Hand-over after the visit. The customer makes small motors and moulded parts, and wants a finished product of its own for toy shops: a foldable mini camera quadcopter for beginners, who carry it in their remote and watch its picture live on a phone.

It is a cheap toy, and cost comes before refinement. Volume is 200,000 a year. The customer has its own tooling, a board line and assembly cells with simple grippers, so nothing may need soldering once the boards are in the aircraft.

What it must do:

- Folded, with the blades turned alongside the body, it fits the remote's recess: 65 × 65 mm, 32 mm deep. It folds by hand and stays put, open or folded.
- Ready to fly, it weighs at most 30 g.
- It runs on 3.7 V, draws 8.5 W on average and flies for 0.13 h per charge. Full-throttle rotor speed is 31,000 rpm at 3.7 V, the speed that the customer's blade safety test covers.
- Lift is at least 1.5 times the weight, even on a half-charged battery.
- The user swaps the battery without tools. It charges outside the aircraft on the customer's USB lead, which ends in a keyed plug with two 0.64 mm pins, 3 mm long, at 2.5 mm pitch.
- It sends live wide-angle video, looking forward, over 20 m. Control reaches 50 m.
- It takes the customer's clip-on blade guards. Each has a barbed tongue, 0.5 mm thick and 3 mm wide, that goes down beside a motor and hooks under an edge at most 1.5 mm deep.
- From above its body looks like coloured metal, with a flat place of 13 × 4 mm for the brand name.
- It is used indoors, and outdoors on calm, dry days. Bumping into furniture must not break it, and a blocked rotor must not overheat it.
- It has to pass EN 71-1 and EN 62115.

---

**Lift from a 65 mm recess**

At the 30 g limit, 1.5 times the weight is 45 g, or 11.3 g from each of four rotors. I plan for 26 g, so each rotor carries 6.5 g in hover.

A 40.6 mm propeller should lift about 12.5 g at 31,000 rpm for 0.5 mN·m, an estimate to be tested. At a given speed, lift goes with the fourth power of diameter. A rigid frame with its whole rotor discs inside the recess leaves room for 32.5 mm propellers at most, even with their tips touching. Those lift 12.5 × (32.5/40.6)⁴ = 5.1 g each, which is less than hover needs. So the arms fold.

**Four arms that chase each other round the body**

The fold axes are upright and stand on a 32 mm square. Each rotor is 14.8 mm from its fold axis. Open, the arms lie on the diagonals and neighbouring rotors are 52.9 mm apart, which leaves 12.3 mm between discs.

The arms could fold in mirrored pairs, but then two motor pods share one side of the body. At the folded angle their axes would be 32 − 2 × 12.3 = 7.4 mm apart, and each pod is 8.3 mm across. Folding all four anticlockwise gives each pod a side to itself, and one arm mould serves all corners.

Folded arms rest at 101° from the diagonal. The aircraft is then 59 mm square over the guard loops. Squeezed further, three arms stop at 112°. The front right one stops at 108°, because its pod would otherwise reach the lens; it stays 1 mm clear.

**A click that holds, and yields to a knock**

A joint clamped by its screw would depend on the screw's tension. I let a spring do the work instead. Each arm ends in an 8 mm drum that turns on a post. A coil of 0.4 mm stainless wire, pressed from 7.2 to 4.6 mm, pushes two teeth under the drum into notches with 2.3 N. The screw pulls the post onto the lower body and never clamps the drum.

With friction near 0.35, the click lets go at about 2.5 N × 3.5 mm × tan(40° + 19°) = 15 mN·m. The motor's reaction at full throttle is 0.6 mN·m at most. The open notches lie 2° past the stop, so the arm is pressed against it.

Rotor lift tips the drum with 0.12 N × 14.8 mm = 1.8 mN·m. The two teeth lie on one line through the axis, 36° from the arm, and the spring can't stop the drum from rocking about that line. The post and the pockets round the drum do, once it has tilted through its play of about 0.1 mm a side. How steady the arm feels is to be tested.

About 1 N sideways at the motor folds the arm, but only in the folding direction. A knock the other way lands on the open stop.

**Motor and propeller**

Each propeller sits directly on the shaft of a bought 6 × 14 mm brushed coreless motor, with no gears. The motor should give the required 0.5 mN·m at 0.8 A, and 0.6 mN·m on a fresh cell. That would drive the blades to 31,000 × √(0.6/0.5) = 34,000 rpm, faster than the blade safety test covers, so the controller has to limit the throttle by the cell's voltage, which isn't in the model yet. A full cell of 4.2 V should get about 3.7/4.2 = 88%; before release the curve has to be measured and set to keep every rotor within 31,000 rpm. A 45 mm propeller would ask 0.5 × (45/40.6)⁵ = 0.84 mN·m, which is too much. Hover needs about 31,000 × √(6.5/12.5) = 22,400 rpm.

The bushes inside the motor carry the rotor. The motor goes up into its pod from below, and a separate foot closes the pod and carries the landing fin. Polypropylene lets a blade bend when it hits something.

**A battery that slides off the belly**

8.5 W at 3.7 V is 2.3 A, and 2.3 A for 0.13 h is 0.30 Ah. A pouch cell of 7.5 × 18 × 25 mm holds that, but no more. A loose cell behind a hatch would leave a child pulling on its wires, so the cell gets a welded case with a socket for the customer's plug.

The pack is lifted into the belly and pushed 3.7 mm forward. Four lugs slide onto ledges and the pins engage by 2.9 mm. A tongue then drops over a tooth. Lifting it by 0.6 mm frees the pack, at about 1% strain.

The cell has 0.7 mm to swell. The price is ground clearance: the pack's thumb ribs stand 1.1 mm above the floor.

**Two boards, one above the other**

Flight and video electronics need about 1,000 mm² of board. The body is about 28 mm square inside, or 784 mm², before the pivots take its corners. So the video board is taped to the deck over the battery, and the flight board stands above it on four posts.

The flight board reads each motor's current. A blocked motor would draw about 2.1 A at full throttle and 3.7 V; the controller cuts all four when one stays over 1.5 A for 0.2 s. This fixed limit misses a blocked motor below about 1.5/2.1 = 71% throttle, a bound that rises as the cell runs down, and lets it go on heating. So it must give way to a limit that is 1.5 A at full throttle and 3.7 V, and falls in proportion to both.

The motor turns at 50,000 rpm unloaded, so hover takes at least 22,400/50,000 = 45% throttle. There the limit would be 0.45 × 1.5 = 0.68 A, between the 0.45 A of a turning motor and the 0.45 × 2.1 = 0.95 A of a blocked one. The aircraft can't be released until tests have settled the limit's values over the whole range of throttle and cell voltage.

Both aerials lie in the black lower body, away from the metallised shell. Belly vents and rear outlets let air through, but with the rotors stopped there is no draught. The video board then slows its picture at 55 °C and sleeps at 65 °C.

**Wires through a turning joint**

Two 0.5 mm leads run from under each motor up the foot and along the hollow arm between comb ribs. They pass round the post and leave under the drum. A loop in a gutter beside the battery gives 7 mm of slack, of which opening takes 4 mm. The leads end in keyed plugs that a gripper can press in from above.

**Moulds that open straight**

At 200,000 a year, the shells, arms, feet and battery case are injection-moulded ABS, which is stiff and takes a metal coat. Walls are mostly 0.9 to 1.15 mm.

I shape the parts so that no tool needs a slide. The pod's windows form where the mould halves pass each other. The core reaches through the deck to make the battery's ledges, and the front of the battery's socket tower leans by 3° so the halves can close on it.

The top shell and lens surround are metallised and lacquered blue. The trim is heat-staked and the battery lid is welded by ultrasound. The lens window is moulded acrylic. The two hands of propeller need separate mould cavities. Foam pieces are die-cut; springs, boards and screws follow their usual routes.

**Building and opening it**

1. Tape the video board, with its camera and lens, into the lower body.
2. Set in the four finished arms and lay their leads.
3. Screw down the flight board and press in the plugs.
4. Drop in the springs, fit the top shell and drive four screws from below.
5. Slide in the battery and press on the propellers.

No wire hangs on the top shell, so it lifts off for repair once the arms are open, the blades turned aside and the four screws out.

**Against the brief**

- **Recess:** met at 59 × 59 × 28 mm with the blades alongside. Nothing holds the blades there; left along the arms, they span 73 mm.
- **Folds by hand and stays put:** met by calculation; the feel and wear of the click are to be tested.
- **Mass:** met by estimate, 26 g against 30 g.
- **3.7 V, 8.5 W, 0.13 h:** the flight time isn't met; on paper it takes the cell's whole nominal charge, and at 7.7 C a cell gives less. It needs a larger cell and case, which may add less than 0.6 g unless mass is saved elsewhere, then a timed flight.
- **31,000 rpm at 3.7 V:** to be tested, and so is the throttle limit that is to hold a fresh cell to it.
- **Lift:** not shown. At half charge the cell sags to about 3.2 V and the rotors to 27,700 rpm, which lifts 50 × (27.7/31)² = 40 g, 1.54 times the weight. So near the limit, this estimate has to be tested before release. At 30 g it would fall short, so the mass has to stay below 26.6 g.
- **Battery swap and USB lead:** the swap is met, by a tongue that a thumb lifts. The socket takes both pins, 3.2 mm deep at 2.5 mm pitch; where the plug's key sits must be asked of the customer.
- **Video and control range:** the 110° camera looks forward; both ranges are to be tested.
- **Guards:** the bar is 1.3 mm deep. The slot is 0.8 mm wide, but its curve leaves a flat tongue only 0.6 mm. A stiff barb as wide as the tongue won't pass if it stands out over 0.1 mm, nor a narrow one over 0.3 mm; its size has to come from the customer, and how it snaps in is to be tested.
- **Look and brand name:** met, with a metallic blue body round a black badge, whose flat is 14.8 × 4.6 mm. The arms stay black.
- **No soldering in the aircraft:** met.
- **Blocked rotor:** open until the falling limit is programmed and tested; on paper it stays below a blocked motor's current at every throttle.
- **Use indoors and on calm, dry days, knocks, EN 71-1 and EN 62115:** to be tested.
- **Cost:** not costed; it has to be before release.

design.py (build123d, millimetres) builds the pieces and their assembly, and ends with product, the parts list, where each made piece names the folder of its shop programs. Its other words: bodies: what moves as one, the first standing still; joins: how the copies of a body hold; joints: a tree, each at 0 in the pose drawn; after: joints that move first; holds_by: the pair that keeps a setting, or hand, or load; stops: copies that meet at the end of a range; followers: pushed along until they touch; springs: their two ends; cables: drawn only; order: each copy with the way it comes from, and how far; show: about six seconds of the product at work; yearly: how many are made in a year; spec: the ratings, loads, sizes and flows of such a product; turn: leaves its place by turning; drives: what moves each axis; balances: it walks, flies, swims or balances. Part 1 of 2:

FILE: design.py
"""Folding pocket camera quadcopter. The camera looks along -y; heights are measured from the feet."""
import math
from functools import cache

from build123d import *


# ---------------------------------------------------------------- skeleton
PIVOT = 16  # the fold axes stand on a square of twice this
ARM = 14.8  # fold axis to rotor axis
FOLD_CLICK = 101  # folded arm at rest, anticlockwise from the diagonal
FOLD_STOPS = (108, 112, 112, 112)  # squeezed against its stop; the front right pod stays 1 mm off the lens
PARKED = (4, -2, 6, 0)  # each propeller's angle to its arm
CORNERS = ("front right", "front left", "rear left", "rear right")
WALL, ROOF, STOUT = 1, 0.9, 1.15  # usual wall, the top shell's roof, and walls that carry a load
PLAY = 0.1  # a side, between mouldings that move
DRAFT = 1
FINE_DRAFT = 0.6
SHUT_OFF = 3  # draft where the mould's halves pass each other
LIP_DRAFT = 5  # on short lips, which find their way by it
EDGE_ROUND = 0.4
LEAD_IN, LEAD_IN_DEEP = 0.2, 0.3  # chamfer of a peg or a bore
BURY = 0.3  # how far a rib or a notch runs on into its wall
CRUSH = 0.09  # on the diameter: press fits bear on ribs or flats that yield, so the hubs round them are hardly strained

# ---------------------------------------------------------------- body
HALF = 15.2  # half the width at the seam
BELLY = 10
SEAM = 15.7
EAVES = 17.6
SHOULDER = 18.9  # foot of the ramps that lead to the caps
LEDGE = 19.3
CROWN = 22.5
WELL = 21.2  # floor of the well that holds the trim
INSIDE = HALF - WALL
FLOOR = BELLY + STOUT
# Octagons: height, half width, half length of the square sides.
HULL = [(SEAM, HALF, 14.2), (SHOULDER, HALF - (SHOULDER - SEAM) * math.tan(math.radians(DRAFT)), 9.8), (CROWN, 11.3, 6.6)]
HULL_ROUND = 0.6
WELL_SIDES = [(WELL, 8, 4.7), (CROWN, 9.2, 5.3)]
ROOM_LOW = [(SEAM, INSIDE, 10.55), (17.3, INSIDE - 0.03, 10.5), (LEDGE - ROOF, 13.35, 9.5)]
ROOM_HIGH = [(LEDGE - ROOF, 12, 10.85), (CROWN - ROOF, 10.8, 6.6)]
WELL_BACK = [(WELL - ROOF, 8.4, 4.9), (CROWN - ROOF, 9.6, 5.5)]
# Each side is sunk between the ramps and has a step: back wall (height, distance, half length), and the flare of its ends (outward, sideways).
SCOOPS = [([(EAVES, 15.2, 8.9), (CROWN, 11.4, 6.1)], (3, 3.4)), ([(LEDGE, 12.65, 4.3), (CROWN, 11.45, 5.9)], (1.3, 3.2))]
COLLAR = [(4, 18.7), (5.3, 18.7), (6.2, 19.6)]  # dished neck round each cap: radius, height
BROW_W, BROW_TOP, BROW_BACK = 9, 20.35, 11
SEAM_RIB, SEAM_RIB_T, SEAM_RIB_UP = 1.1, 0.75, 0.6  # they line the seam up and fence the leads off it
SEAM_RIBS = [*[(wall, along) for wall in (0, 180) for along in (-8.6, -4.2, 4.2, 8.6)], (270, -7.5), (270, 7.5)]  # wall and place along it
VENT_X, VENT_W = 12.85, 1.2  # air comes in and the lamps shine out through the belly
VENTS = [(-10.6, 2.2), (-6.4, 2.8), (0, 6.6), (6.4, 2.8), (10.6, 2.2)]  # middle and length
OUTLETS, OUTLET_W, OUTLET_TOP = (-1, 2.8, 6.6), 2.4, 16.8  # warm air from between the boards leaves through the rear wall

# ---------------------------------------------------------------- fold pivot
CAP_R, CAP_RIM, CAP_EDGE, CAP_TOP, CAP_ROUND = 5, 18.3, 20.25, 20.5, 0.8
CAP_ROOF = 19.45
SKIRT_R, SKIRT_LIP, SKIRT_STEP = 5.5, 0.6, 13
LOBE_R = 5.1
DRUM_R, DRUM_BORE = 4, 3
DRUM_FOOT, DRUM_TOP = 11.6, CAP_RIM - PLAY
CURB_R, CURB_TOP = 3.85, DRUM_FOOT - PLAY / 2
POST_FOOT, POST_R, HEAD_SEAT, HEAD_RECESS_R = 12.2, 1.45, 11.2, 1.5
SOCKET_RIM_R, SOCKET_RIM_TOP, SOCKET_RIM_ARC = 2.45, 12.7, (205, 445)  # the post's socket, open where the leads pass
SHELF_FOOT, SHELF_TOP = 13.85, 14.85  # a full ring in the drum, which runs on the post and seats the spring
WAY_FLOOR, WAY_W, WAY_OUT, WAY_ARC = BELLY + ROOF, 2.2, 4.4, (150, 200)  # the leads leave under the drum's rim
# The click: a spring presses two teeth under the drum into notches of the curb, and the arm rises as it swings from one pair to the other.
# It lets go at 15 mN m (11 to 20 at a friction of 0.2 to 0.5), and 4 hold the arm in between; motor and arm weight ask 0.9.
CLICK_LIFT, CLICK_RAMP, CLICK_TIP = 0.45, 40, 0.3  # the teeth's depth in the curb, their flanks' slope and their flat
CLICK_AT, CLICK_IN = 36, 3.1  # the first tooth's angle from the arm, and its inner end
CLICK_BIAS = 2  # the open notches lie so far past the stop, so that the spring presses the arm against it
SPRING_WIRE, SPRING_D, SPRING_COILS, SPRING_FREE = 0.4, 4.4, 4, 7.2  # 2.3 N at rest, 2.7 N lifted
SPRING_FITTED = CAP_ROOF - SHELF_TOP
HEADROOM = CLICK_LIFT + PLAY
NECK_FOOT, NECK_TOP = CAP_RIM - HEADROOM, CAP_ROOF - HEADROOM  # under the cap the web is sunk by the lift

# ---------------------------------------------------------------- arm, foot and motor
WEB_W, WEB_FOOT, COVER_T = 4.8, DRUM_FOOT, WALL
CHANNEL_W, CHANNEL_TOP, COVER_TOE = 2.6, NECK_FOOT - ROOF, 3.05
COMBS, COMB_T, COMB_GAP = (5.2, 8.2), 0.9, 1  # ribs that grip the two leads and prop the cover
POD_R = 4.15
POD_TOP, POD_EYE, POD_CHAMFER = 23.5, 1.2, 0.3
WINDOW_ARC, WINDOW_SILL, WINDOW_FLAT = 52, 19.5, 2.4
GUARD_BACK, GUARD_IN, GUARD_OUT = 4.1, 4.95, 5.95  # open loop for a propeller guard's tongue; its bar is a full wall thick
GUARD_BAR, GUARD_FOOT, GUARD_ARC, GUARD_LEG, GUARD_ROUND = 16.9, 13.8, 78, 14, 1.1
RIB_CHAMFER, LEAD_BEND = 0.6, 1.5  # ease the leads round the rib's two ends
WIRE_WAY, WIRE_WAY_OUT = 1.3, 4.15  # groove beside the can
RIB_W, RIB_OUT, RIB_FOOT = 3.5, 5.2, 6
POD_FOOT, SOLE, SOLE_R = 6.8, 4.5, 2.7  # the cup tapers to its sole from below the motor, where the wall allows
CUP_ROOM = (2.1, 1.8)  # its hollow's radius at the top and at the floor
SPIGOT_R, SPIGOT_TOP = 3.05, 8.2  # the cup stands in the pod's mouth, just short of the motor
FIN_T, FIN_SOLE, FIN_TOE = 1.3, (-2.9, 0.5), 0.9
FOOT_VENT_W, FOOT_VENT_R = 1.2, 1.6
MOTOR_D, MOTOR_L, MOTOR_SHAFT, MOTOR_E, MOTOR_NOSE = 6, 14, 0.8, 4.5, 2.2  # coreless motor 0614
CRUSH_RIBS, CRUSH_W, CRUSH_FOOT = 3, 0.8, 9.2  # hold the motor straight in its drafted bore
MOTOR_FACE = POD_TOP - STOUT
MOTOR_END = MOTOR_FACE - MOTOR_L

# ---------------------------------------------------------------- propeller
HEIGHT = 28
PROP_R, BLADE_Z = 20.3, 25.7
HUB_R, HUB_FOOT, HUB_FOOT_R = 1.9, 23.8, 1.55
# Blade sections: radius, half chord in plan, blade angle, thickness, camber. They take 0.5 mN m and lift 12.5 g at 31000 rpm.
SECTIONS = [(1, 1.55, 31, 1.9, 0.05), (3, 1.8, 28, 1.1, 0.1), (6, 2.45, 24, 0.95, 0.2), (10, 3.15, 18, 0.95, 0.25), (13.5, 3.35, 14, 0.95, 0.25),
            (16.8, 2.9, 11, 0.95, 0.2), (18.7, 2.15, 10, 0.9, 0.12), (19.7, 1.35, 9, 0.85, 0.06), (20.15, 0.7, 9, 0.75, 0.02), (PROP_R, 0.25, 9, 0.55, 0)]
BLADE_EDGE = 0.3  # land left at the rounded nose and at the trailing edge
AIRFOIL = [(0, 0, 0), (0.04, 0.2, 1.35), (0.7, 2, 1.3), (1, 0, 0)]  # poles from the nose: shares of chord, camber and thickness

# ---------------------------------------------------------------- trim
TRIM_TOP = 22.9
TRIM = [(WELL, 7.9, 4.65), (22.4, 7.85, 4.62), (TRIM_TOP, 7.35, 4.35)]
GROOVE, GROOVE_W, GROOVE_DEEP = (5.9, 3.8), 0.4, 0.2
TRIM_ROOM = [(WELL, 6.95, 4.2), (TRIM_TOP - GROOVE_DEEP - ROOF, 6.9, 4.18)]
BAND_W, BAND_TOP, BAND_FLAT, BAND_END = 4.6, 23.6, 7.4, 9.2
STAKE_Y, STAKE_D, STAKE_HEAD_D, STAKE_HEAD_H = 4.4, 1.4, 2.4, 0.5

# ---------------------------------------------------------------- camera
SURROUND_D, SURROUND_L, SURROUND_NECK, SURROUND_BACK = 8.6, 1.9, 7.4, 0.05
SURROUND_BEAD = [(0.03, 0.5), (0.3, 0.3), (0.4, 0)]  # stepped front edge: in from the rim, back from the face
LENS_D, LENS_SEAT, LENS_BULGE, LENS_T = 6.8, 0.8, 0.8, 1
LENS_INDEX = 1.49  # acrylic
CAMERA_W, CAMERA_L, BARREL_D, BARREL_L = 6, 2.7, 5.4, 1.9
POCKET_RIB, POCKET_SIDE, POCKET_BACK = 1.2, 15.2, 13.7
FLEX_T, FLEX_W, FLEX_END = 0.2, 6.6, 2.5

# ---------------------------------------------------------------- battery module
PACK_HALF, PACK_END, PACK_FOOT, PACK_TOP = 10.3, 15.2, 1.3, 11.5
PACK_ROUND, PACK_CHAMFER = 0.5, 0.25
PACK_SEAM, PACK_ROOF = PACK_FOOT + WALL, PACK_TOP - WALL
PACK_ROOM = (9.2, 14.1)  # half sizes at the open side
NOSE_RAMP = 8.2  # where the room starts to lean in under the nose
LUG_OUT, LUG_T, LUG_Y, LUG_L = 10.95, 0.7, 6.5, 3.4  # four lugs that lie on ledges of the bay before the pins meet
BAY_LEAD = 0.35  # chamfers on the bay's mouth, the ledges and the lugs
LEDGE_WINDOW = (0.4, 0.3)  # the deck's window over each ledge is so much wider and longer
PACK_SLIDE = 3.7  # it is lifted into the bay so far back, then pushed home
BAY_HALF, BAY_TOP, BAY_FRONT = LUG_OUT + PLAY, PACK_TOP + PLAY, -INSIDE
DECK = BAY_TOP + WALL
# The catch: a square-backed tooth on the pack in an eye of the deck's tongue. A thumb lifts the tongue's tip with 1.5 N, at 1% of strain.
TONGUE_X, TONGUE_W, TONGUE_ROOT, TONGUE_TIP, TONGUE_GAP = -4.8, 5.4, 4, 16.1, 0.8
TONGUE_LIFT = 1  # until its horns meet the top shell
TOOTH_W, TOOTH_H, TOOTH_BACK, TOOTH_FLAT, TOOTH_RAMP = 2.4, 0.7, 13.6, 0.4, 35
TOWER_X, TOWER_W, TOWER_FRONT, TOWER_TOP = 3.6, 7.9, 10.2, 15.2
GRIPS, GRIP_PITCH, GRIP_Y, GRIP_H = 4, 1.6, 10, 0.2  # thumb ribs under the lid
LID_LIP_T, LID_LIP_H = 0.8, 0.5  # at both ends, clear of the cell
WELD_RIDGE_W, WELD_RIDGE_H = 0.35, 0.3  # a 60 degree energy director, drawn as moulded
MELT_W, MELT_H = 0.55, 0.12  # the trough in the case's rim that the melted ridge fills
# Pouch cell 751825 at its largest: 0.7 (9%) is left to swell, and 0.4 or more across and along
CELL_T, CELL_W, CELL_L, CELL_FRONT, GUARD_BOARD = 7.5, 18, 25, -12.9, (15, 1.8, 4)
PIN, PIN_PITCH, PIN_L, PIN_Z, KEY_DROP = 0.64, 2.5, 3, 13, 0.95  # battery plug, 2.5 mm pitch, with a key under its pins
POWER_SOCKET, SOCKET_EARS, POWER_PLUG = (5, 3.85, 3), (6, 1.15), (5.4, 3)
POWER_FACE, POWER_TOP = TOWER_FRONT + PLAY / 2, TOWER_TOP - WALL  # the socket's face and top

# ---------------------------------------------------------------- boards
BOARD_T, VIDEO_CUT = 0.8, 0.6  # thickness, and how far the corners are cut
FLIGHT_Z, FLIGHT_HALF, FLIGHT_FRONT, FLIGHT_REAR, FLIGHT_CORNER = 16.4, 12.6, -12.7, 13.9, 23.6
CAMERA_NOTCH = (3.6, -11)  # in the flight board's front edge: half width, and its floor
MOUNT_X, MOUNT_Y = 10.2, 10.6  # the flight board lies on four posts: two take screws, two have pegs
BOARD_SCREWS, BOARD_PEGS = [(MOUNT_X, MOUNT_Y), (-MOUNT_X, -MOUNT_Y)], [(-MOUNT_X, MOUNT_Y), (MOUNT_X, -MOUNT_Y)]
BOSS_R, PEG_POST_R, PEG_D, PEG_HOLE, PEG_H = 1.5, 1.1, 1.2, 1.3, 1.1
GUIDE_L, GUIDE_Y = 4, -1.2
TAPE_T, TAPE_SIZE, FOAM_CORNER = 0.3, (18, 12), 0.5
VIDEO_Z, VIDEO_HALF, VIDEO_FRONT, VIDEO_REAR, VIDEO_WING, VIDEO_CORNER = DECK + TAPE_T, 10.6, -10.1, 5.6, 8.9, 18.4
VIDEO_Y = (VIDEO_FRONT + VIDEO_REAR) / 2
SOCKET_PITCH, SOCKET_BACK, SOCKET_MOUTH, SOCKET_H, LEAD_H = 1.2, 2, 2.5, 1.6, 0.9  # 1.2 mm wire-to-board, top mating
MOTOR_SOCKETS = [(-9.2, -6.3), (9.2, -6.3), (9.2, 6.3), (-9.2, 6.3)]
FLIGHT_LINK, VIDEO_LINK = (-9.2, 0), (-7.3, 0)
FLEX_SOCKET_Y, FLEX_SOCKET = -7.7, (7.9, 3.3, 1)  # 21 ways, 0.3 mm pitch
POWER_PLUG_AT, PLUG_LEGS_Y = (TOWER_X, POWER_FACE - PLAY - POWER_PLUG[1] / 2), 7.7
PLUG_RIB_TOP = 14.4  # backs the plug when the pack is pushed on
SWITCH_AT, SWITCH_BODY, SWITCH_LEVER, SWITCH_TRAVEL = (TONGUE_X, 11.7), (6.7, 2.7, 1.4), (1.3, 2.5, 0.7), 1.5  # PCM12 pattern, with the long lever
SWITCH_ROOM = 0.3  # round its lever
SWITCH_PEGS, SWITCH_PEG_HOLE = [(-1.5, 0.33), (1.5, 0.33)], 0.9
BARO_AT, PAD_W, PAD_T = (-3.7, 5.3), 4, 3  # the pad hangs from the roof and presses on the barometer
RADIO_FEED, VIDEO_FEED = (-6.4, -11), (9, 4.3)
SCREW_D, SCREW_HEAD_D, SCREW_HEAD_H, SCREW_PILOT, SCREW_CLEAR = 1.4, 2.7, 1.16, 1.1, 1.6
BOARD_SCREW_L, SHELL_SCREW_L = 4, 5
LEG_HOLE = 1

ON_FLOOR = (Align.CENTER, Align.CENTER, Align.MIN)
HANGING = (Align.CENTER, Align.CENTER, Align.MAX)


# ================================================================ shared forms
def lean(height, angle=DRAFT):
    """How far a drafted wall moves over a height."""
    return height * math.tan(math.radians(angle))


def pivots():
    """The four fold axes, each with its x along the open arm."""
    return PolarLocations(PIVOT * math.sqrt(2), 4, start_angle=225)


def mirrored(half):
    """An outline that is symmetric about x, from its upper half."""
    return [(x, -y) for x, y in half] + half[::-1]


def stacked(layers):
    """A loft through outlines (height, corners) whose facets are true planes."""
    rings = [[(x, y, z) for x, y in corners] for z, corners in layers]
    facets = [rings[0], rings[-1]]
    for low, high in zip(rings, rings[1:]):
        facets += [(low[k - 1], low[k], high[k], high[k - 1]) for k in range(len(low))]
    return Solid(Shell([Face(Wire.make_polygon(corners)) for corners in facets]))


def faceted(rows):
    """A solid through octagons."""
    return stacked([(z, [(a, -b), (a, b), (b, a), (-b, a), (-a, b), (-a, -b), (-b, -a), (b, -a)]) for z, a, b in rows])


def block(xs, ys, zs, angle=0, corner=0):
    """A block between limits, drafted so that it narrows from the first height to the second."""
    base = Plane((sum(xs) / 2, sum(ys) / 2, zs[0]), x_dir=(1, 0, 0), z_dir=(0, 0, zs[1] - zs[0]))
    with BuildPart() as solid:
        with BuildSketch(base):
            Rectangle(abs(xs[1] - xs[0]), abs(ys[1] - ys[0]))
        extrude(amount=abs(zs[1] - zs[0]))
        if angle:
            draft(solid.faces().filter_by(Axis.Z, reverse=True), base, angle)
        if corner:
            fillet(solid.edges().filter_by(lambda edge: abs(edge.tangent_at().Z) > 0.9), corner)
    return solid.part


def about(middle, width):
    return middle - width / 2, middle + width / 2


def turned(profile, start=0, arc=360):
    """A profile (radius, height) revolved about z."""
    with BuildPart() as solid:
        with BuildSketch(Plane.XZ.rotated((0, 0, start))):
            Polygon(*profile, align=None)
        revolve(axis=Axis.Z, revolution_arc=arc)
    return solid.part


def pin(radius, z0, z1, angle=FINE_DRAFT):
    """A round pin that narrows by the draft from z0 to z1."""
    return turned([(0, z0), (radius, z0), (radius - lean(abs(z1 - z0), angle), z1), (0, z1)])


def peg(radius, root, tip):
    """A straight peg with a chamfered tip."""
    shoulder = tip - math.copysign(LEAD_IN_DEEP, tip - root)
    return turned([(0, root), (radius, root), (radius, shoulder), (radius - LEAD_IN, tip), (0, tip)])


def seat(radius, mouth, floor):
    """A straight bore with a chamfered mouth."""
    shoulder = mouth + math.copysign(LEAD_IN_DEEP, floor - mouth)
    return turned([(0, mouth), (radius + LEAD_IN, mouth), (radius, shoulder), (radius, floor), (0, floor)])


def prism(plane, corners, width):
    """An outline drawn out evenly to both sides of its plane."""
    with BuildPart() as solid:
        with BuildSketch(plane):
            Polygon(*corners, align=None)
        extrude(amount=width / 2, both=True)
    return solid.part


def swing_gap(stop, flanks, reach):
    """The sector that an arm's web sweeps, from its flanks' offsets by height; they are the open and the folded stop."""
    half_turn = math.radians(stop / 2)
    layers = []
    for z, side in flanks:
        corners = [Vector(-side / math.tan(half_turn), -side), Vector(reach, -side),
                   Vector(reach / math.cos(half_turn), 0).rotate(Axis.Z, stop / 2), Vector(reach, side).rotate(Axis.Z, stop)]
        layers.append((z, [(c.X, c.Y) for c in corners]))
    return stacked(layers)


def upper_gaps(reach=7):
    flanks = [(z, WEB_W / 2 + lean(NECK_FOOT + PLAY - z, SHUT_OFF)) for z in (SEAM, CAP_RIM)]
    return [place * swing_gap(stop, flanks, reach) for place, stop in zip(pivots(), FOLD_STOPS)]


def lower_gaps(reach=7):
    flanks = [(z, WEB_W / 2 - 0.05 + lean(z - FLOOR, SHUT_OFF)) for z in (FLOOR, SEAM)]
    return [place * swing_gap(stop, flanks, reach) for place, stop in zip(pivots(), FOLD_STOPS)]


def click_vee(radii, top, sunk=0):
    """A click's tooth, lying along x; sunk further, the notch that takes it."""
    tip, slope = CURB_TOP - CLICK_LIFT, math.tan(math.radians(CLICK_RAMP))
    halves = [(CLICK_TIP / 2 + (z - tip) / slope, z) for z in (tip - sunk, top)]
    return prism(Plane.YZ.offset(sum(radii) / 2), [*halves, *[(-y, z) for y, z in halves[::-1]]], radii[1] - radii[0])


def lens_notch(reach=2 * WALL):
    """Seat of the lens surround, half in each shell."""
    with BuildPart() as notch:
        with BuildSketch(Plane.XZ.offset(INSIDE - BURY)):
            with Locations((0, SEAM)):
                Circle(SURROUND_NECK / 2 + PLAY / 2)
        extrude(amount=reach)
    return notch.part


def switch_notch(end, reach=0.5):
    """Room for the switch's lever, from the seam up or down to a height."""
    return block(about(SWITCH_AT[0], SWITCH_LEVER[0] + SWITCH_TRAVEL + 2 * SWITCH_ROOM), (INSIDE - BURY, HALF + reach), (SEAM, end), SHUT_OFF)


def rear_notches(reach=0.5):
    """The switch's notch and the air outlets in the top shell's rim."""
    return [switch_notch(FLIGHT_Z + PLAY, reach), *[block(about(x, OUTLET_W), (INSIDE - BURY, HALF + reach), (SEAM, OUTLET_TOP), SHUT_OFF) for x in OUTLETS]]


# ================================================================ top shell and trim
def cap():
    """A pivot's domed cap with its lipped skirt."""
    side = CAP_R + lean(CAP_EDGE - SEAM, FINE_DRAFT)
    with BuildPart() as solid:
        with BuildSketch(Plane.XZ) as section:
            with BuildLine():
                Polyline((0, CAP_TOP), (0, SEAM), (SKIRT_R, SEAM), (SKIRT_R - 0.05, SEAM + SKIRT_LIP), (side, SEAM + SKIRT_LIP + 0.3), (CAP_R, CAP_EDGE))
                TangentArc((0, CAP_TOP), (CAP_R, CAP_EDGE), tangent=(1, 0))
            make_face()
            fillet(section.vertices().sort_by_distance((CAP_R, CAP_EDGE))[0], CAP_ROUND)
            fillet(section.vertices().sort_by_distance((SKIRT_R, SEAM + SKIRT_LIP))[0], 0.3)
        revolve(axis=Axis.Z)
    return solid.part


def top_room():
    """The hollow under the facets and the brow."""
    with BuildPart() as room:
        add(faceted(ROOM_LOW))
        add(faceted(ROOM_HIGH))
        add(faceted(WELL_BACK), mode=Mode.SUBTRACT)
        add(block(about(0, BROW_W - 2 * WALL + 0.2), (-INSIDE, WALL - BROW_BACK), (SEAM, BROW_TOP - WALL), DRAFT))
    return room.part


@cache
def make_top_shell():
    bore = DRUM_R + PLAY
    with BuildPart() as shell:
        add(faceted(HULL))
        fillet([edge for edge in shell.edges() if edge.center().Z > LEDGE], HULL_ROUND)
        for back_wall, (out, side) in SCOOPS:
            with PolarLocations(0, 4):
                add(stacked([(z, mirrored([(x, y), (x + out, y + side)])) for z, x, y in back_wall]), mode=Mode.SUBTRACT)
        with pivots():
            add(turned([*COLLAR, (COLLAR[-1][0], CAP_TOP), (COLLAR[0][0], CAP_TOP)]), mode=Mode.SUBTRACT)
        add(faceted(WELL_SIDES), mode=Mode.SUBTRACT)
        add(block(about(0, BROW_W + 0.15), (-HALF, -BROW_BACK), (SEAM, BROW_TOP), DRAFT))
        with pivots():
            add(cap())
        add(top_room(), mode=Mode.SUBTRACT)
        # Pivots: swing gap, drum pocket and post
        add(upper_gaps(), mode=Mode.SUBTRACT)
        with pivots():
            add(pin(bore + lean(CAP_ROOF - SEAM, FINE_DRAFT), SEAM, CAP_ROOF), mode=Mode.SUBTRACT)
            add(post())
        with Locations((0, STAKE_Y, WELL), (0, -STAKE_Y, WELL)):
            Cylinder(STAKE_D / 2 + PLAY / 2, ROOF, align=HANGING, mode=Mode.SUBTRACT)
        add(lens_notch(), mode=Mode.SUBTRACT)
        add(rear_notches(), mode=Mode.SUBTRACT)
    return shell.part


def post_radius(z):
    return POST_R + lean(z - POST_FOOT, FINE_DRAFT)


def post():
    """The drum turns on it, and it takes the screw that closes the shells."""
    with BuildPart() as solid:
        add(pin(post_radius(CAP_ROOF), CAP_ROOF, POST_FOOT))
        chamfer(solid.edges().group_by(Axis.Z)[0], LEAD_IN - PLAY / 2)
        add(pin(SCREW_PILOT / 2, POST_FOOT, CAP_ROOF - BURY), mode=Mode.SUBTRACT)
    return solid.part


@cache
def make_top_trim(staked=True):
    flat, corner = GROOVE
    (_, well_floor, _), (_, well_rim, _) = WELL_SIDES
    with BuildPart() as trim:
        add(faceted(TRIM))
        with BuildPart(mode=Mode.SUBTRACT):
            for way, mode in ((1, Mode.ADD), (-1, Mode.SUBTRACT)):
                rows = ((TRIM_TOP - GROOVE_DEEP, way * GROOVE_W / 4), (TRIM_TOP, way * GROOVE_W / 2))
                add(faceted([(z, flat + d, corner + 0.4 * d) for z, d in rows]), mode=mode)
        # The band arches over the octagon and lies on the well's slope at both ends.
        with BuildSketch(Plane.XZ):
            with BuildLine():
                Polyline((BAND_FLAT, BAND_TOP), (0, BAND_TOP), (0, WELL + BURY), (well_floor + BURY / 2, WELL + BURY),
                         (well_rim, CROWN + PLAY), (BAND_END, TRIM_TOP))
                TangentArc((BAND_FLAT, BAND_TOP), (BAND_END, TRIM_TOP), tangent=(1, 0))
            make_face()
            mirror(about=Plane.YZ)
        extrude(amount=BAND_W / 2, both=True)
        add(faceted(TRIM_ROOM), mode=Mode.SUBTRACT)
        add(block(about(0, 2 * TRIM_ROOM[1][1] - 0.4), about(0, BAND_W - 2 * WALL), (TRIM_ROOM[1][0], BAND_TOP - WALL), LIP_DRAFT), mode=Mode.SUBTRACT)
        # Two heat stakes
        tail = STAKE_HEAD_H * (STAKE_HEAD_D / STAKE_D) ** 2
        with Locations((0, STAKE_Y), (0, -STAKE_Y)):
            add(pin(STAKE_D / 2, TRIM_ROOM[1][0], WELL - ROOF - (0 if staked else tail)))
            if staked:
                add(pin(STAKE_HEAD_D / 2, WELL - ROOF, WELL - ROOF - STAKE_HEAD_H))
    return trim.part


# ================================================================ lower body
def lobe():
    """The black lobe under a drum, with the lower half of the skirt."""
    with BuildPart() as solid:
        with BuildSketch(Plane.XZ) as section:
            Polygon((0, BELLY), (LOBE_R, BELLY), (LOBE_R + 0.04, SKIRT_STEP - 0.6), (SKIRT_R - 0.05, SKIRT_STEP), (SKIRT_R, SEAM), (0, SEAM), align=None)
            fillet(section.vertices().sort_by_distance((LOBE_R, BELLY))[0], EDGE_ROUND)
        revolve(axis=Axis.Z)
    return solid.part


def battery_bay():
    return block(about(0, 2 * BAY_HALF), (BAY_FRONT, HALF + 1), (BELLY, BAY_TOP))


def rear_opening(reach=1):
    """Takes the battery's tower and the catch's tongue, and lets warm air out."""
    left, right = TONGUE_X - TONGUE_W / 2 - TONGUE_GAP, TOWER_X + TOWER_W / 2 + PLAY
    flare = lean(SEAM - BAY_TOP, SHUT_OFF)
    return block((left - flare, right + flare), (TOWER_FRONT - 0.4, HALF + reach), (SEAM, BAY_TOP), SHUT_OFF)


def ledges():
    """Limits in x and y of the four ledges under the battery's lugs."""
    return [((sx * (PACK_HALF + PLAY), sx * BAY_HALF), about(sy * LUG_Y, LUG_L)) for sx in (-1, 1) for sy in (-1, 1)]


def ledge(xs, ys):
    """It leads the pack in from below, and its lug in from the rear."""
    (x0, x1), (y0, y1), top = xs, ys, PACK_TOP - LUG_T - PLAY
    lead = math.copysign(BAY_LEAD, x0)
    rows = ((BELLY, x0 + lead, y1), (top - BAY_LEAD, x0, y1), (top, x0, y1 - BAY_LEAD))
    return stacked([(z, [(x, y0), (x1 + lead, y0), (x1 + lead, y), (x, y)]) for z, x, y in rows])


def tongue():
    """The battery's catch: its eye drops over the tooth, and its tip stands out for a thumb."""
    across, pad_top = about(TONGUE_X, TONGUE_W), SEAM - TONGUE_LIFT
    side = [(TONGUE_ROOT, BAY_TOP), (TONGUE_TIP - LEAD_IN, BAY_TOP), (TONGUE_TIP, BAY_TOP + LEAD_IN), (TONGUE_TIP, DECK), (TONGUE_ROOT, DECK)]
    with BuildPart() as solid:
        add(prism(Plane.YZ.offset(TONGUE_X), side, TONGUE_W))
        add(block(across, (HALF - WALL, HALF), (DECK, pad_top), DRAFT))
        add(switch_notch(pad_top - 2 * SWITCH_ROOM), mode=Mode.SUBTRACT)
        eye = (TOOTH_BACK - TOOTH_FLAT - TOOTH_H / math.tan(math.radians(TOOTH_RAMP)) - 2 * PLAY, TOOTH_BACK + PLAY)
        add(block(about(TONGUE_X, TOOTH_W + 3 * PLAY), eye, (BAY_TOP, DECK)), mode=Mode.SUBTRACT)
    return solid.part


def pivot_seat():
    """The hump that a post stands on, with the rim of the post's socket."""
    hump = [(0, WAY_FLOOR), (HEAD_RECESS_R + 0.8, WAY_FLOOR), (HEAD_RECESS_R + 0.78, CURB_TOP), (POST_R + 0.3, POST_FOOT), (0, POST_FOOT)]
    rim = [(0, FLOOR), (SOCKET_RIM_R, FLOOR), (SOCKET_RIM_R - 0.02, SOCKET_RIM_TOP), (0, SOCKET_RIM_TOP)]
    with BuildPart() as solid:
        add(turned(hump))
        add(turned(rim, SOCKET_RIM_ARC[0], SOCKET_RIM_ARC[1] - SOCKET_RIM_ARC[0]))
        add(seat(POST_R + PLAY, SOCKET_RIM_TOP, POST_FOOT), mode=Mode.SUBTRACT)
    return solid.part


@cache
def make_lower_body():
    bore = DRUM_R + PLAY
    wider, longer = LEDGE_WINDOW
    (plug_x, plug_y), (plug_w, plug_l) = POWER_PLUG_AT, POWER_PLUG
    plug_back = plug_y - plug_l / 2 - PLAY
    with BuildPart() as body:
        add(block(about(0, 2 * HALF), about(0, 2 * HALF), (SEAM, BELLY), DRAFT))
        fillet(body.edges().group_by(Axis.Z)[0].filter_by(Axis.Y), EDGE_ROUND)
        with pivots():
            add(lobe())
        add(block(about(0, 2 * (HALF - STOUT)), about(0, 2 * INSIDE), (SEAM, FLOOR), DRAFT), mode=Mode.SUBTRACT)
        # Battery tunnel, open to the rear, with its ledges and its catch
        add(block(about(0, 2 * (BAY_HALF + WALL)), about(0, 2 * INSIDE + WALL), (FLOOR, DECK), DRAFT))
        add(battery_bay(), mode=Mode.SUBTRACT)
        add(block(about(0, 2 * (BAY_HALF + BAY_LEAD)), (BAY_FRONT - BAY_LEAD, HALF + 1), (BELLY, BELLY + BAY_LEAD), 45), mode=Mode.SUBTRACT)
        add(rear_opening(), mode=Mode.SUBTRACT)
        for (x0, x1), (y0, y1) in ledges():
            add(ledge((x0, x1), (y0, y1)))
            add(block((x0 - math.copysign(wider, x0), x1), (y0 - longer, y1 + longer), (BAY_TOP, DECK)), mode=Mode.SUBTRACT)
        with BuildSketch(Plane.XY.offset(BAY_TOP)) as slots:
            with Locations((TONGUE_X, TONGUE_ROOT)):
                Rectangle(TONGUE_W + 2 * TONGUE_GAP, TOWER_FRONT - TONGUE_ROOT, align=(Align.CENTER, Align.MIN))
                Rectangle(TONGUE_W, TOWER_FRONT - TONGUE_ROOT, align=(Align.CENTER, Align.MIN), mode=Mode.SUBTRACT)
            fillet(slots.vertices().group_by(Axis.Y)[0], LEAD_IN_DEEP)
        extrude(amount=WALL, mode=Mode.SUBTRACT)
        add(tongue())
        # The battery plug stands in a pocket of the deck, with a rib at its back
        add(block(about(plug_x, plug_w + 3 * PLAY), (plug_back, TOWER_FRONT), (BAY_TOP, DECK)), mode=Mode.SUBTRACT)
        add(prism(Plane.YZ.offset(plug_x), [(plug_back, DECK), (plug_back, PLUG_RIB_TOP - LEAD_IN_DEEP), (plug_back - LEAD_IN, PLUG_RIB_TOP),
                                           (plug_back - STOUT, PLUG_RIB_TOP), (plug_back - STOUT - PLAY, DECK)], plug_w))
        # Pivots: swing gap, drum pocket, curb, the leads' way, the click's notches and the screw's recess
        add(lower_gaps(), mode=Mode.SUBTRACT)
        with pivots():
            add(pin(bore + 0.03, SEAM, CURB_TOP), mode=Mode.SUBTRACT)
            add(pin(CURB_R, FLOOR, CURB_TOP, 0))
            add(block((-WAY_OUT, 0), about(0, WAY_W), (CURB_TOP, WAY_FLOOR), SHUT_OFF), mode=Mode.SUBTRACT)
            add(turned([(0, WAY_FLOOR), (DRUM_BORE, WAY_FLOOR), (DRUM_BORE, CURB_TOP), (0, CURB_TOP)], WAY_ARC[0], WAY_ARC[1] - WAY_ARC[0]), mode=Mode.SUBTRACT)
            for fold in (-CLICK_BIAS, FOLD_CLICK):
                with PolarLocations(0, 2, CLICK_AT + fold):
                    add(click_vee((DRUM_BORE - PLAY, DRUM_R), CURB_TOP, PLAY), mode=Mode.SUBTRACT)
            add(pivot_seat())
            add(pin(HEAD_RECESS_R, BELLY, HEAD_SEAT, SHUT_OFF), mode=Mode.SUBTRACT)
            add(pin(SCREW_CLEAR / 2, HEAD_SEAT, POST_FOOT, 0), mode=Mode.SUBTRACT)
        # Posts of the flight board
        with Locations(*BOARD_SCREWS):
            add(pin(BOSS_R, DECK, FLIGHT_Z))
            add(pin(SCREW_PILOT / 2, FLIGHT_Z, DECK), mode=Mode.SUBTRACT)
        with Locations(*BOARD_PEGS):
            add(pin(PEG_POST_R, DECK, FLIGHT_Z))
            add(peg(PEG_D / 2, FLIGHT_Z, FLIGHT_Z + PEG_H))
        # Camera pocket, guides of the video board, ribs along the seam, and vents
        back = CAMERA_L + PLAY - INSIDE
        for way in (-1, 1):
            cheek = CAMERA_W / 2 + PLAY / 2
            add(block((way * cheek, way * (cheek + POCKET_RIB)), (-INSIDE - BURY, back + POCKET_RIB), (DECK, POCKET_SIDE), FINE_DRAFT))
            add(block((way * (VIDEO_HALF + PLAY), way * (VIDEO_HALF + PLAY + WALL)), about(GUIDE_Y, GUIDE_L), (DECK, VIDEO_Z + BOARD_T), DRAFT))
        add(block(about(0, CAMERA_W + POCKET_RIB), (back, back + POCKET_RIB), (DECK, POCKET_BACK), FINE_DRAFT))
        for wall, along in SEAM_RIBS:
            face = INSIDE - SEAM_RIB_T
            with PolarLocations(0, 1, wall):
                add(block((face - PLAY, INSIDE + BURY), about(along, SEAM_RIB + PLAY), (FLOOR if wall % 180 == 0 else DECK, SEAM), FINE_DRAFT))
                add(block((face, INSIDE - PLAY / 2), about(along, SEAM_RIB), (SEAM, SEAM + SEAM_RIB_UP), 2 * LIP_DRAFT))
        with BuildSketch(Plane.XY.offset(BELLY)):
            for y, length in VENTS:
                with Locations((-VENT_X, y), (VENT_X, y)):
                    SlotOverall(length, VENT_W, rotation=90)
        extrude(amount=STOUT, mode=Mode.SUBTRACT)
        add(lens_notch(), mode=Mode.SUBTRACT)
    return body.part


# ================================================================ arm and foot: the fold axis is z, the motor lies along +x
def pod_radius(z):
    return POD_R - lean(abs(DRUM_TOP - z), FINE_DRAFT)


def pod_bore(z):
    return MOTOR_D / 2 + 0.01 + lean(WINDOW_SILL - z, FINE_DRAFT)


def pod_window():
    slope, shut = math.tan(math.radians(WINDOW_ARC / 2)), lean(POD_TOP - WINDOW_SILL, SHUT_OFF)
    return stacked([(z, mirrored([(x, x * slope - less) for x in (WINDOW_FLAT + less, POD_R + 1)])) for z, less in ((WINDOW_SILL, shut), (POD_TOP, 0))])


def crush_rib():
    crest, root = (MOTOR_D - CRUSH) / 2, MOTOR_D / 2 + BURY
    rows = ((CRUSH_FOOT - 0.7, root - 0.1, 0), (CRUSH_FOOT, crest, 0), (WINDOW_SILL, crest, 0.15))
    return stacked([(z, mirrored([(x, CRUSH_W / 2 - (root - x) + grow), (root, CRUSH_W / 2 + grow)])) for z, x, grow in rows])


def guard_slot():
    """The way for a guard's tongue, down the pod's wall and through behind the bar, under which its barb catches."""
    arc = GUARD_ARC - 2 * GUARD_LEG
    back = [(GUARD_BACK + lean(DRUM_TOP - z, FINE_DRAFT), z) for z in (POD_TOP, GUARD_BAR)]
    front = [(GUARD_IN - lean(DRUM_TOP - z, FINE_DRAFT), z) for z in (GUARD_BAR, POD_TOP)]
    return turned(back + front, -arc / 2, arc)


def guard_loop():
    """A bar with rounded ends, on two legs that run out into the pod."""
    root = POD_R - BURY
    bar = [(GUARD_OUT + PLAY, GUARD_BAR), (GUARD_OUT + PLAY, DRUM_TOP), (root, DRUM_TOP)]
    with BuildPart() as loop:
        add(turned([(root, GUARD_BAR), *bar], -GUARD_ARC / 2, GUARD_ARC))
        for start in (-GUARD_ARC / 2, GUARD_ARC / 2 - GUARD_LEG):
            add(turned([(root, GUARD_FOOT), (POD_R + PLAY, GUARD_FOOT), *bar], start, GUARD_LEG))
        with BuildSketch(Plane.XY.offset(DRUM_TOP)) as plan:
            Polygon((0, 0), *mirrored([(2 * GUARD_OUT, lean(2 * GUARD_OUT, GUARD_ARC / 2 - DRAFT))]), align=None)
            Circle(GUARD_OUT, mode=Mode.INTERSECT)
            fillet([corner for corner in plan.vertices() if abs(corner.Y) > WALL], GUARD_ROUND)
        extrude(amount=GUARD_FOOT - DRUM_TOP, taper=DRAFT, mode=Mode.INTERSECT)
    return loop.part


def cap_room():
    """What the cap's rim needs over the web when the arm rises."""
    return turned([(0, NECK_FOOT), (CAP_R + 1.5 * PLAY, NECK_FOOT), (CAP_R + 2 * PLAY, DRUM_TOP), (0, DRUM_TOP)])


def comb(x):
    """Two ribs in the web's channel, with a lead-in to the gap between them."""
    foot = WEB_FOOT + COVER_T
    rows = ((foot, COMB_GAP / 2 + LEAD_IN_DEEP, 0), (foot + LEAD_IN_DEEP, COMB_GAP / 2, 0), (CHANNEL_TOP, COMB_GAP / 2 - 0.04, PLAY))
    return [stacked([(z, [(u, side * v) for u, v in zip(about(x, COMB_T + grow) + about(x, COMB_T + grow)[::-1], (y, y, CHANNEL_W / 2 + BURY, CHANNEL_W / 2 + BURY))])
                     for z, y, grow in rows]) for side in (-1, 1)]


def wire_groove(z0, z1):
    return block((ARM - WIRE_WAY_OUT - BURY, ARM - 1), about(0, WIRE_WAY), (z0, z1), FINE_DRAFT)


def spring_room():
    return pin(DRUM_BORE, SHELF_TOP, CAP_ROOF, -FINE_DRAFT)


@cache
def make_arm():
    bore, mouth = pod_bore(WINDOW_SILL), pod_bore(POD_FOOT)
    drum = [(0, DRUM_FOOT), (DRUM_R - lean(NECK_FOOT - DRUM_FOOT, FINE_DRAFT), DRUM_FOOT), (DRUM_R, NECK_FOOT),
            (DRUM_R - lean(NECK_TOP - NECK_FOOT, FINE_DRAFT), NECK_TOP - LEAD_IN_DEEP), (DRUM_R - LEAD_IN, NECK_TOP), (0, NECK_TOP)]
    lead_room = [(0, DRUM_FOOT), (CLICK_IN, DRUM_FOOT), (DRUM_BORE, DRUM_FOOT + LEAD_IN), (DRUM_BORE - 0.03, SHELF_FOOT), (0, SHELF_FOOT)]
    rim = pod_radius(POD_TOP)
    pod = [(0, POD_FOOT), (pod_radius(POD_FOOT), POD_FOOT), (POD_R, DRUM_TOP), (rim, POD_TOP - POD_CHAMFER), (rim - POD_CHAMFER, POD_TOP), (0, POD_TOP)]
    with BuildPart() as arm:
        # Web
        add(block((0, ARM), about(0, WEB_W), (DRUM_TOP, WEB_FOOT), FINE_DRAFT))
        add(cap_room(), mode=Mode.SUBTRACT)
        add(block((DRUM_BORE - 1, ARM), about(0, CHANNEL_W), (WEB_FOOT, CHANNEL_TOP), FINE_DRAFT), mode=Mode.SUBTRACT)
        for x in COMBS:
            add(comb(x))
        # Drum: rooms for the leads and the spring, the shelf between them, and the click's teeth
        add(turned(drum))
        add(turned(lead_room), mode=Mode.SUBTRACT)
        add(spring_room(), mode=Mode.SUBTRACT)
        add(seat(post_radius(SHELF_TOP) + PLAY, SHELF_TOP, SHELF_FOOT), mode=Mode.SUBTRACT)
        add(block((POST_R + 0.5, DRUM_R + BURY), about(0, CHANNEL_W), (DRUM_FOOT, SHELF_FOOT), FINE_DRAFT), mode=Mode.SUBTRACT)
        with PolarLocations(0, 2, CLICK_AT):
            add(click_vee((CLICK_IN, CURB_R), DRUM_FOOT))
        # Pod: guard loop, motor bore with its ribs, eye and four windows
        with Locations((ARM, 0)):
            add(turned(pod))
            add(guard_loop())
            add(guard_slot(), mode=Mode.SUBTRACT)
            add(turned([(0, POD_FOOT), (mouth, POD_FOOT), (bore, WINDOW_SILL), (bore, MOTOR_FACE),
                        (POD_EYE, MOTOR_FACE), (POD_EYE, POD_TOP), (0, POD_TOP)]), mode=Mode.SUBTRACT)
            with PolarLocations(0, CRUSH_RIBS):
                add(crush_rib())
            with PolarLocations(0, 4, 45):
                add(pod_window(), mode=Mode.SUBTRACT)
        add(wire_groove(POD_FOOT, SHELF_FOOT), mode=Mode.SUBTRACT)
    return arm.part


def make_click_spring():
    with BuildPart() as spring:
        with BuildSketch():
            Circle(SPRING_D / 2)
            Circle(SPRING_D / 2 - SPRING_WIRE, mode=Mode.SUBTRACT)
        extrude(amount=SPRING_FITTED)
    return spring.part


def pod_room():
    """What the pod takes up above the foot's rim."""
    top = WEB_FOOT + COVER_T
    return turned([(0, POD_FOOT), (pod_radius(POD_FOOT) + 0.03, POD_FOOT), (pod_radius(top) + 0.03, top), (0, top)])

@cache
def make_foot():
    cover_top = WEB_FOOT + COVER_T
    with BuildPart() as foot:
        # Cover that shuts the web and whose toe the curb traps, and the rib that hides the leads
        add(block((COVER_TOE, ARM - 3), about(0, CHANNEL_W - PLAY), (WEB_FOOT, cover_top), SHUT_OFF))
        for x in COMBS:
            add(cover_ribs(x))
        add(block((ARM - RIB_OUT, ARM - 2), about(0, RIB_W), (WEB_FOOT, RIB_FOOT), FINE_DRAFT))
        with Locations((ARM, 0)):
            add(pod_room(), mode=Mode.SUBTRACT)
            add(turned([(0, POD_FOOT), (pod_radius(POD_FOOT), POD_FOOT), (SOLE_R, SOLE), (0, SOLE)]))
            add(fin())
            add(peg(SPIGOT_R, POD_FOOT, SPIGOT_TOP))
            with PolarLocations(0, CRUSH_RIBS):
                add(spigot_rib())
            add(cup_room(), mode=Mode.SUBTRACT)
            with PolarLocations(0, 3, -90, 180, endpoint=True):
                add(foot_vent(), mode=Mode.SUBTRACT)
        add(foot_groove(), mode=Mode.SUBTRACT)
    return foot.part


def spigot_rib():
    shoulder, root = SPIGOT_TOP - LEAD_IN_DEEP, SPIGOT_R - BURY
    crests = ((POD_FOOT, pod_bore(POD_FOOT) + CRUSH / 2), (shoulder, pod_bore(shoulder) + CRUSH / 2), (SPIGOT_TOP, root + PLAY / 2))
    return stacked([(z, mirrored([(root, PLAY + crest - root), (crest, PLAY)])) for z, crest in crests])


def cover_ribs(x):
    """A crush rib on each edge of the cover, which grips the channel's wall."""
    crest, root = (CHANNEL_W + CRUSH) / 2, CHANNEL_W / 2 - BURY
    rows = ((WEB_FOOT, crest), (WEB_FOOT + COVER_T / 2, crest - 0.01), (WEB_FOOT + COVER_T, root + PLAY))
    return stacked([(z, [(x + u, v) for u, v in mirrored([(-PLAY - y + root, root), (-PLAY, y), (PLAY, y), (PLAY + y - root, root)])]) for z, y in rows])


def cup_room():
    return turned([(0, SPIGOT_TOP), (CUP_ROOM[0], SPIGOT_TOP), (CUP_ROOM[1], SOLE + WALL), (0, SOLE + WALL)])


def fin():
    """The blade that the aircraft stands on."""
    heel, toe = FIN_SOLE
    sole, root = FIN_T / 2 - 0.1, FIN_T / 2 + 0.05
    with BuildPart() as solid:
        add(stacked([(0, mirrored([(heel, sole), (toe, sole)])), (RIB_FOOT, mirrored([(0.4 - RIB_OUT, root), (FIN_TOE, root)]))]))
        fillet(solid.edges().group_by(Axis.Z)[0].filter_by(Axis.Y), 0.5)
    return solid.part


def foot_vent():
    return block((FOOT_VENT_R, POD_R), about(0, FOOT_VENT_W), (SOLE, SOLE + WALL + 0.4), SHUT_OFF)


def foot_groove():
    """The leads' way from under the can up to the cover."""
    floor, top, out = SOLE + WALL, WEB_FOOT + COVER_T, ARM - WIRE_WAY_OUT
    with BuildPart() as groove:
        with BuildSketch(Plane.XZ):
            Polygon((ARM - 1, floor), (ARM - 1, top), (out - RIB_CHAMFER, top), (out - PLAY / 2, top - RIB_CHAMFER),
                    (out, floor + LEAD_BEND), (out + LEAD_BEND, floor), align=None)
        extrude(amount=WIRE_WAY, both=True)
        add(block((0, ARM), about(0, WIRE_WAY + 0.1), (top, floor), FINE_DRAFT), mode=Mode.INTERSECT)
    return groove.part


# ================================================================ propellers: the blades' mid plane is z = 0
def blade_skin(section, side):
    """A blade section's upper (1) or lower (-1) face. The leading edge is at +y."""
    r, half, angle, thick, camber = section
    poles = [(half * (1 - 2 * along), bow * camber + side * (BLADE_EDGE + full * (thick - BLADE_EDGE)) / 2) for along, bow, full in AIRFOIL]
    return Edge.make_bezier(*[(r, y, lean(y, angle) + z) for y, z in poles])


def blade():
    outlines = []
    for section in SECTIONS:
        upper, lower = blade_skin(section, 1), blade_skin(section, -1)
        outlines.append(Face(Wire([upper, Edge.make_line(upper @ 1, lower @ 1), lower, Edge.make_line(lower @ 0, upper @ 0)])))
    with BuildPart() as solid:
        loft(outlines)
    return solid.part


@cache
def make_propeller_ccw():
    top, foot = HEIGHT - BLADE_Z, HUB_FOOT - BLADE_Z
    flats, bore_end = MOTOR_SHAFT - CRUSH, MOTOR_FACE + MOTOR_E - BLADE_Z
    with BuildPart() as propeller:
        add(turned([(0, foot), (HUB_FOOT_R, foot), (HUB_R, foot + 0.6), (HUB_R, top - 1), (HUB_R - 0.02, top), (0, top)]))
        fillet(propeller.edges().group_by(Axis.Z)[-1], EDGE_ROUND)
        with PolarLocations(0, 2):
            add(blade())
        # A square bore with a round lead-in: its four flats grip the 0.8 mm shaft
        with BuildSketch(Plane.XY.offset(foot)):
            Rectangle(flats, flats)
        extrude(amount=bore_end - foot, mode=Mode.SUBTRACT)
        add(pin(MOTOR_SHAFT / 2 + LEAD_IN, foot, foot + LEAD_IN_DEEP, 45), mode=Mode.SUBTRACT)
    return propeller.part


@cache
def make_propeller_cw():
    with BuildPart() as propeller:
        add(make_propeller_ccw())
        mirror(about=Plane.XZ, mode=Mode.REPLACE)
    return propeller.part


# ================================================================ lens: the optical axis is z, the wall's outer face z = 0
@cache
def make_lens_surround():
    rim = SURROUND_D / 2
    with BuildPart() as surround:
        add(turned([(0, SURROUND_BACK), (rim, SURROUND_BACK), *[(rim - inward, SURROUND_L - back) for inward, back in SURROUND_BEAD], (0, SURROUND_L)]))
        add(pin(SURROUND_NECK / 2, SURROUND_BACK, -WALL, DRAFT))
        add(pin(LENS_D / 2 + 0.08, SURROUND_L, SURROUND_L - LENS_SEAT, SHUT_OFF), mode=Mode.SUBTRACT)
        add(seat(BARREL_D / 2 + PLAY / 4, -WALL, SURROUND_L), mode=Mode.SUBTRACT)
    return surround.part


@cache
def make_lens_window():
    """A dome without optical power, so that the fixed-focus camera stays sharp behind it."""
    rim, hollow = LENS_D / 2, BARREL_D / 2 - 0.3
    brim, apex = rim - 0.02, LENS_SEAT + LENS_BULGE
    outer = (brim ** 2 + LENS_BULGE ** 2) / (2 * LENS_BULGE)
    inner = outer - LENS_T * (1 - 1 / LENS_INDEX)
    eaves = apex - LENS_T - inner + math.sqrt(inner ** 2 - hollow ** 2)
    with BuildPart() as window:
        with BuildSketch(Plane.XZ):
            with BuildLine():
                Polyline((hollow, eaves), (hollow + 0.05, 0), (rim, 0), (brim, LENS_SEAT))
                TangentArc((0, apex), (brim, LENS_SEAT), tangent=(1, 0))
                Line((0, apex), (0, apex - LENS_T))
                TangentArc((0, apex - LENS_T), (hollow, eaves), tangent=(1, 0))
            make_face()
        revolve(axis=Axis.Z)
    return window.part


# ================================================================ battery module
def tower_face(z):
    """The tower's front leans back, so that the mould's halves can shut on each other there."""
    return TOWER_FRONT + lean(z - PACK_TOP, SHUT_OFF)


def tower():
    rows = []
    for z in (PACK_TOP, TOWER_TOP):
        half, front, rear = TOWER_W / 2 - lean(z - PACK_TOP), tower_face(z), PACK_END - 0.02 - lean(z - PACK_TOP, FINE_DRAFT)
        side = [(half - BAY_LEAD, front), (half, front + BAY_LEAD), (half, rear)]
        rows.append((z, [(TOWER_X + x, y) for x, y in side + [(-x, y) for x, y in side[::-1]]]))
    return stacked(rows)


def socket_pocket():
    """A T-slot that the socket enters from inside the case: its shoulders take the pull of unplugging, its back the push."""
    (width, depth, _), (ears_w, ears_l) = POWER_SOCKET, SOCKET_EARS
    rear, rows = POWER_FACE + depth, []
    for z, room in ((PACK_ROOF, PLAY + BAY_LEAD), (PACK_ROOF + BAY_LEAD, PLAY), (POWER_TOP, PLAY / 2)):
        side = [(width / 2 + room, tower_face(z)), (width / 2 + room, rear - ears_l - room), (ears_w / 2 + room, rear - ears_l - room),
                (ears_w / 2 + room, rear + min(room, PLAY) - 0.04)]
        rows.append((z, [(TOWER_X + x, y) for x, y in side + [(-x, y) for x, y in side[::-1]]]))
    return stacked(rows)


def socket_ribs():
    """Crush ribs that hold the socket up against the tower's roof."""
    width, depth, height = POWER_SOCKET
    crest, root, y = (width - CRUSH) / 2, width / 2 + BURY, POWER_FACE + depth / 3
    rows = ((PACK_ROOF + BAY_LEAD, root - PLAY), (POWER_TOP - height + LEAD_IN_DEEP, crest), (POWER_TOP, crest))
    return [stacked([(z, [(TOWER_X + side * u, y + v) for u, v in mirrored([(x, PLAY), (root, PLAY + root - x)])]) for z, x in rows]) for side in (-1, 1)]


def cell_room():
    side, end = PACK_ROOM
    nose = BAY_FRONT + PLAY + WALL
    with BuildPart() as room:
        add(block(about(0, 2 * side), about(0, 2 * end), (PACK_SEAM, PACK_ROOF), FINE_DRAFT, LEAD_IN_DEEP))
        add(prism(Plane.YZ, [(-end, NOSE_RAMP), (nose - 0.02, NOSE_RAMP + end + nose), (nose, PACK_ROOF), (-end, PACK_ROOF)], 2 * PACK_HALF), mode=Mode.SUBTRACT)
    return room.part


@cache
def make_battery_case():
    shoulder, nose = BELLY - PLAY, BAY_FRONT + PLAY
    crest, ramp = TOOTH_BACK - TOOTH_FLAT, TOOTH_H / math.tan(math.radians(TOOTH_RAMP))
    tooth = [(crest - ramp, PACK_TOP), (TOOTH_BACK, PACK_TOP), (TOOTH_BACK, PACK_TOP + TOOTH_H), (crest, PACK_TOP + TOOTH_H)]
    with BuildPart() as case:
        add(block(about(0, 2 * PACK_HALF), about(0, 2 * PACK_END), (shoulder, PACK_SEAM), FINE_DRAFT, PACK_ROUND))
        add(block(about(0, 2 * PACK_HALF), (nose, PACK_END), (shoulder, PACK_TOP), FINE_DRAFT))
        # Lugs, tooth for the catch, tower that holds the socket
        add([lug(xs, ys) for xs, ys in ledges()])
        add(prism(Plane.YZ.offset(TONGUE_X), tooth, TOOTH_W))
        add(tower())
        add(cell_room(), mode=Mode.SUBTRACT)
        add(weld_ridge(MELT_W, MELT_W - PLAY, MELT_H), mode=Mode.SUBTRACT)
        add(socket_pocket(), mode=Mode.SUBTRACT)
        add(socket_ribs())
    return case.part


def lug(xs, ys):
    """It rides up onto its ledge by the chamfer under its front end."""
    (x0, _), (y0, y1), foot = xs, ys, PACK_TOP - LUG_T
    root, tip = math.copysign(PACK_HALF - BURY, x0), math.copysign(LUG_OUT, x0)
    return prism(Plane.YZ.offset((root + tip) / 2), [(y0 + BAY_LEAD, foot), (y1, foot), (y1, PACK_TOP), (y0, PACK_TOP), (y0, foot + BAY_LEAD)], abs(tip - root))


@cache
def make_battery_lid():
    shrink = lean(BELLY - PLAY - PACK_SEAM, FINE_DRAFT)
    width, length = (2 * half - PLAY for half in PACK_ROOM)
    with BuildPart() as lid:
        add(block(about(0, 2 * (PACK_HALF - shrink)), about(0, 2 * (PACK_END - shrink)), (PACK_SEAM, PACK_FOOT), DRAFT, PACK_ROUND))
        chamfer(lid.edges().group_by(Axis.Z)[0], PACK_CHAMFER)
        # Lips that locate it for welding, the ridge that the weld melts, and thumb ribs
        with GridLocations(0, length - LID_LIP_T, 1, 2):
            add(block(about(0, width), about(0, LID_LIP_T), (PACK_SEAM, PACK_SEAM + LID_LIP_H), LIP_DRAFT, LEAD_IN_DEEP))
        add(weld_ridge(WELD_RIDGE_W, PLAY / 2, WELD_RIDGE_H))
        with Locations((0, GRIP_Y)):
            with GridLocations(0, GRIP_PITCH, 1, GRIPS):
                add(block(about(0, PACK_HALF), about(0, WALL), (PACK_FOOT, PACK_FOOT - GRIP_H), 30))
    return lid.part


def weld_ridge(root, tip, height):
    """A ridge along the middle of the case's rim."""
    x, y = (half + WALL / 2 for half in PACK_ROOM)
    rows = ((PACK_SEAM, root / 2), (PACK_SEAM + height, tip / 2))
    with BuildPart() as ridge:
        for way, mode in ((1, Mode.ADD), (-1, Mode.SUBTRACT)):
            add(stacked([(z, mirrored([(-x - way * d, y + way * d), (x + way * d, y + way * d)])) for z, d in rows]), mode=mode)
    return ridge.part


# ================================================================ boards and foam, underside at z = 0
def flight_outline():
    """Corners of the flight board, which clears the four drums and the camera."""
    notch, floor = CAMERA_NOTCH
    right = [(notch, floor), (notch + floor - FLIGHT_FRONT, FLIGHT_FRONT), (FLIGHT_CORNER + FLIGHT_FRONT, FLIGHT_FRONT), (FLIGHT_HALF, FLIGHT_HALF - FLIGHT_CORNER),
             (FLIGHT_HALF, FLIGHT_CORNER - FLIGHT_HALF), (FLIGHT_CORNER - FLIGHT_REAR, FLIGHT_REAR)]
    return right + [(-x, y) for x, y in right[::-1]]


def video_outline():
    """Corners of the video board, which clears the posts; a wing beside the battery plug carries its converter."""
    front = [(VIDEO_CORNER + VIDEO_FRONT, VIDEO_FRONT), (VIDEO_HALF, VIDEO_HALF - VIDEO_CORNER)]
    rear = [(VIDEO_HALF, VIDEO_REAR - VIDEO_CUT), (VIDEO_HALF - VIDEO_CUT, VIDEO_REAR), (VIDEO_CUT, VIDEO_REAR), (0, VIDEO_REAR + VIDEO_CUT),
            (0, VIDEO_WING - VIDEO_CUT), (-VIDEO_CUT, VIDEO_WING), (VIDEO_CUT - VIDEO_HALF, VIDEO_WING), (-VIDEO_HALF, VIDEO_WING - VIDEO_CUT)]
    return front + rear + [(-x, y) for x, y in front[::-1]]


def plug_legs():
    return [(TOWER_X + PIN_PITCH / 2, PLUG_LEGS_Y), (TOWER_X - PIN_PITCH / 2, PLUG_LEGS_Y)]  # plus, minus


def make_flight_board():
    with BuildPart() as board:
        with BuildSketch():
            Polygon(*flight_outline(), align=None)
            with Locations(*BOARD_SCREWS):
                Circle(SCREW_CLEAR / 2, mode=Mode.SUBTRACT)
            with Locations(*BOARD_PEGS):
                Circle(PEG_HOLE / 2, mode=Mode.SUBTRACT)
            with Locations(*plug_legs()):
                Circle(LEG_HOLE / 2, mode=Mode.SUBTRACT)
            with Locations(SWITCH_AT), Locations(*SWITCH_PEGS):
                Circle(SWITCH_PEG_HOLE / 2, mode=Mode.SUBTRACT)
        extrude(amount=BOARD_T)
    return board.part


def make_video_board():
    with BuildPart() as board:
        with BuildSketch():
            Polygon(*video_outline(), align=None)
        extrude(amount=BOARD_T)
    return board.part
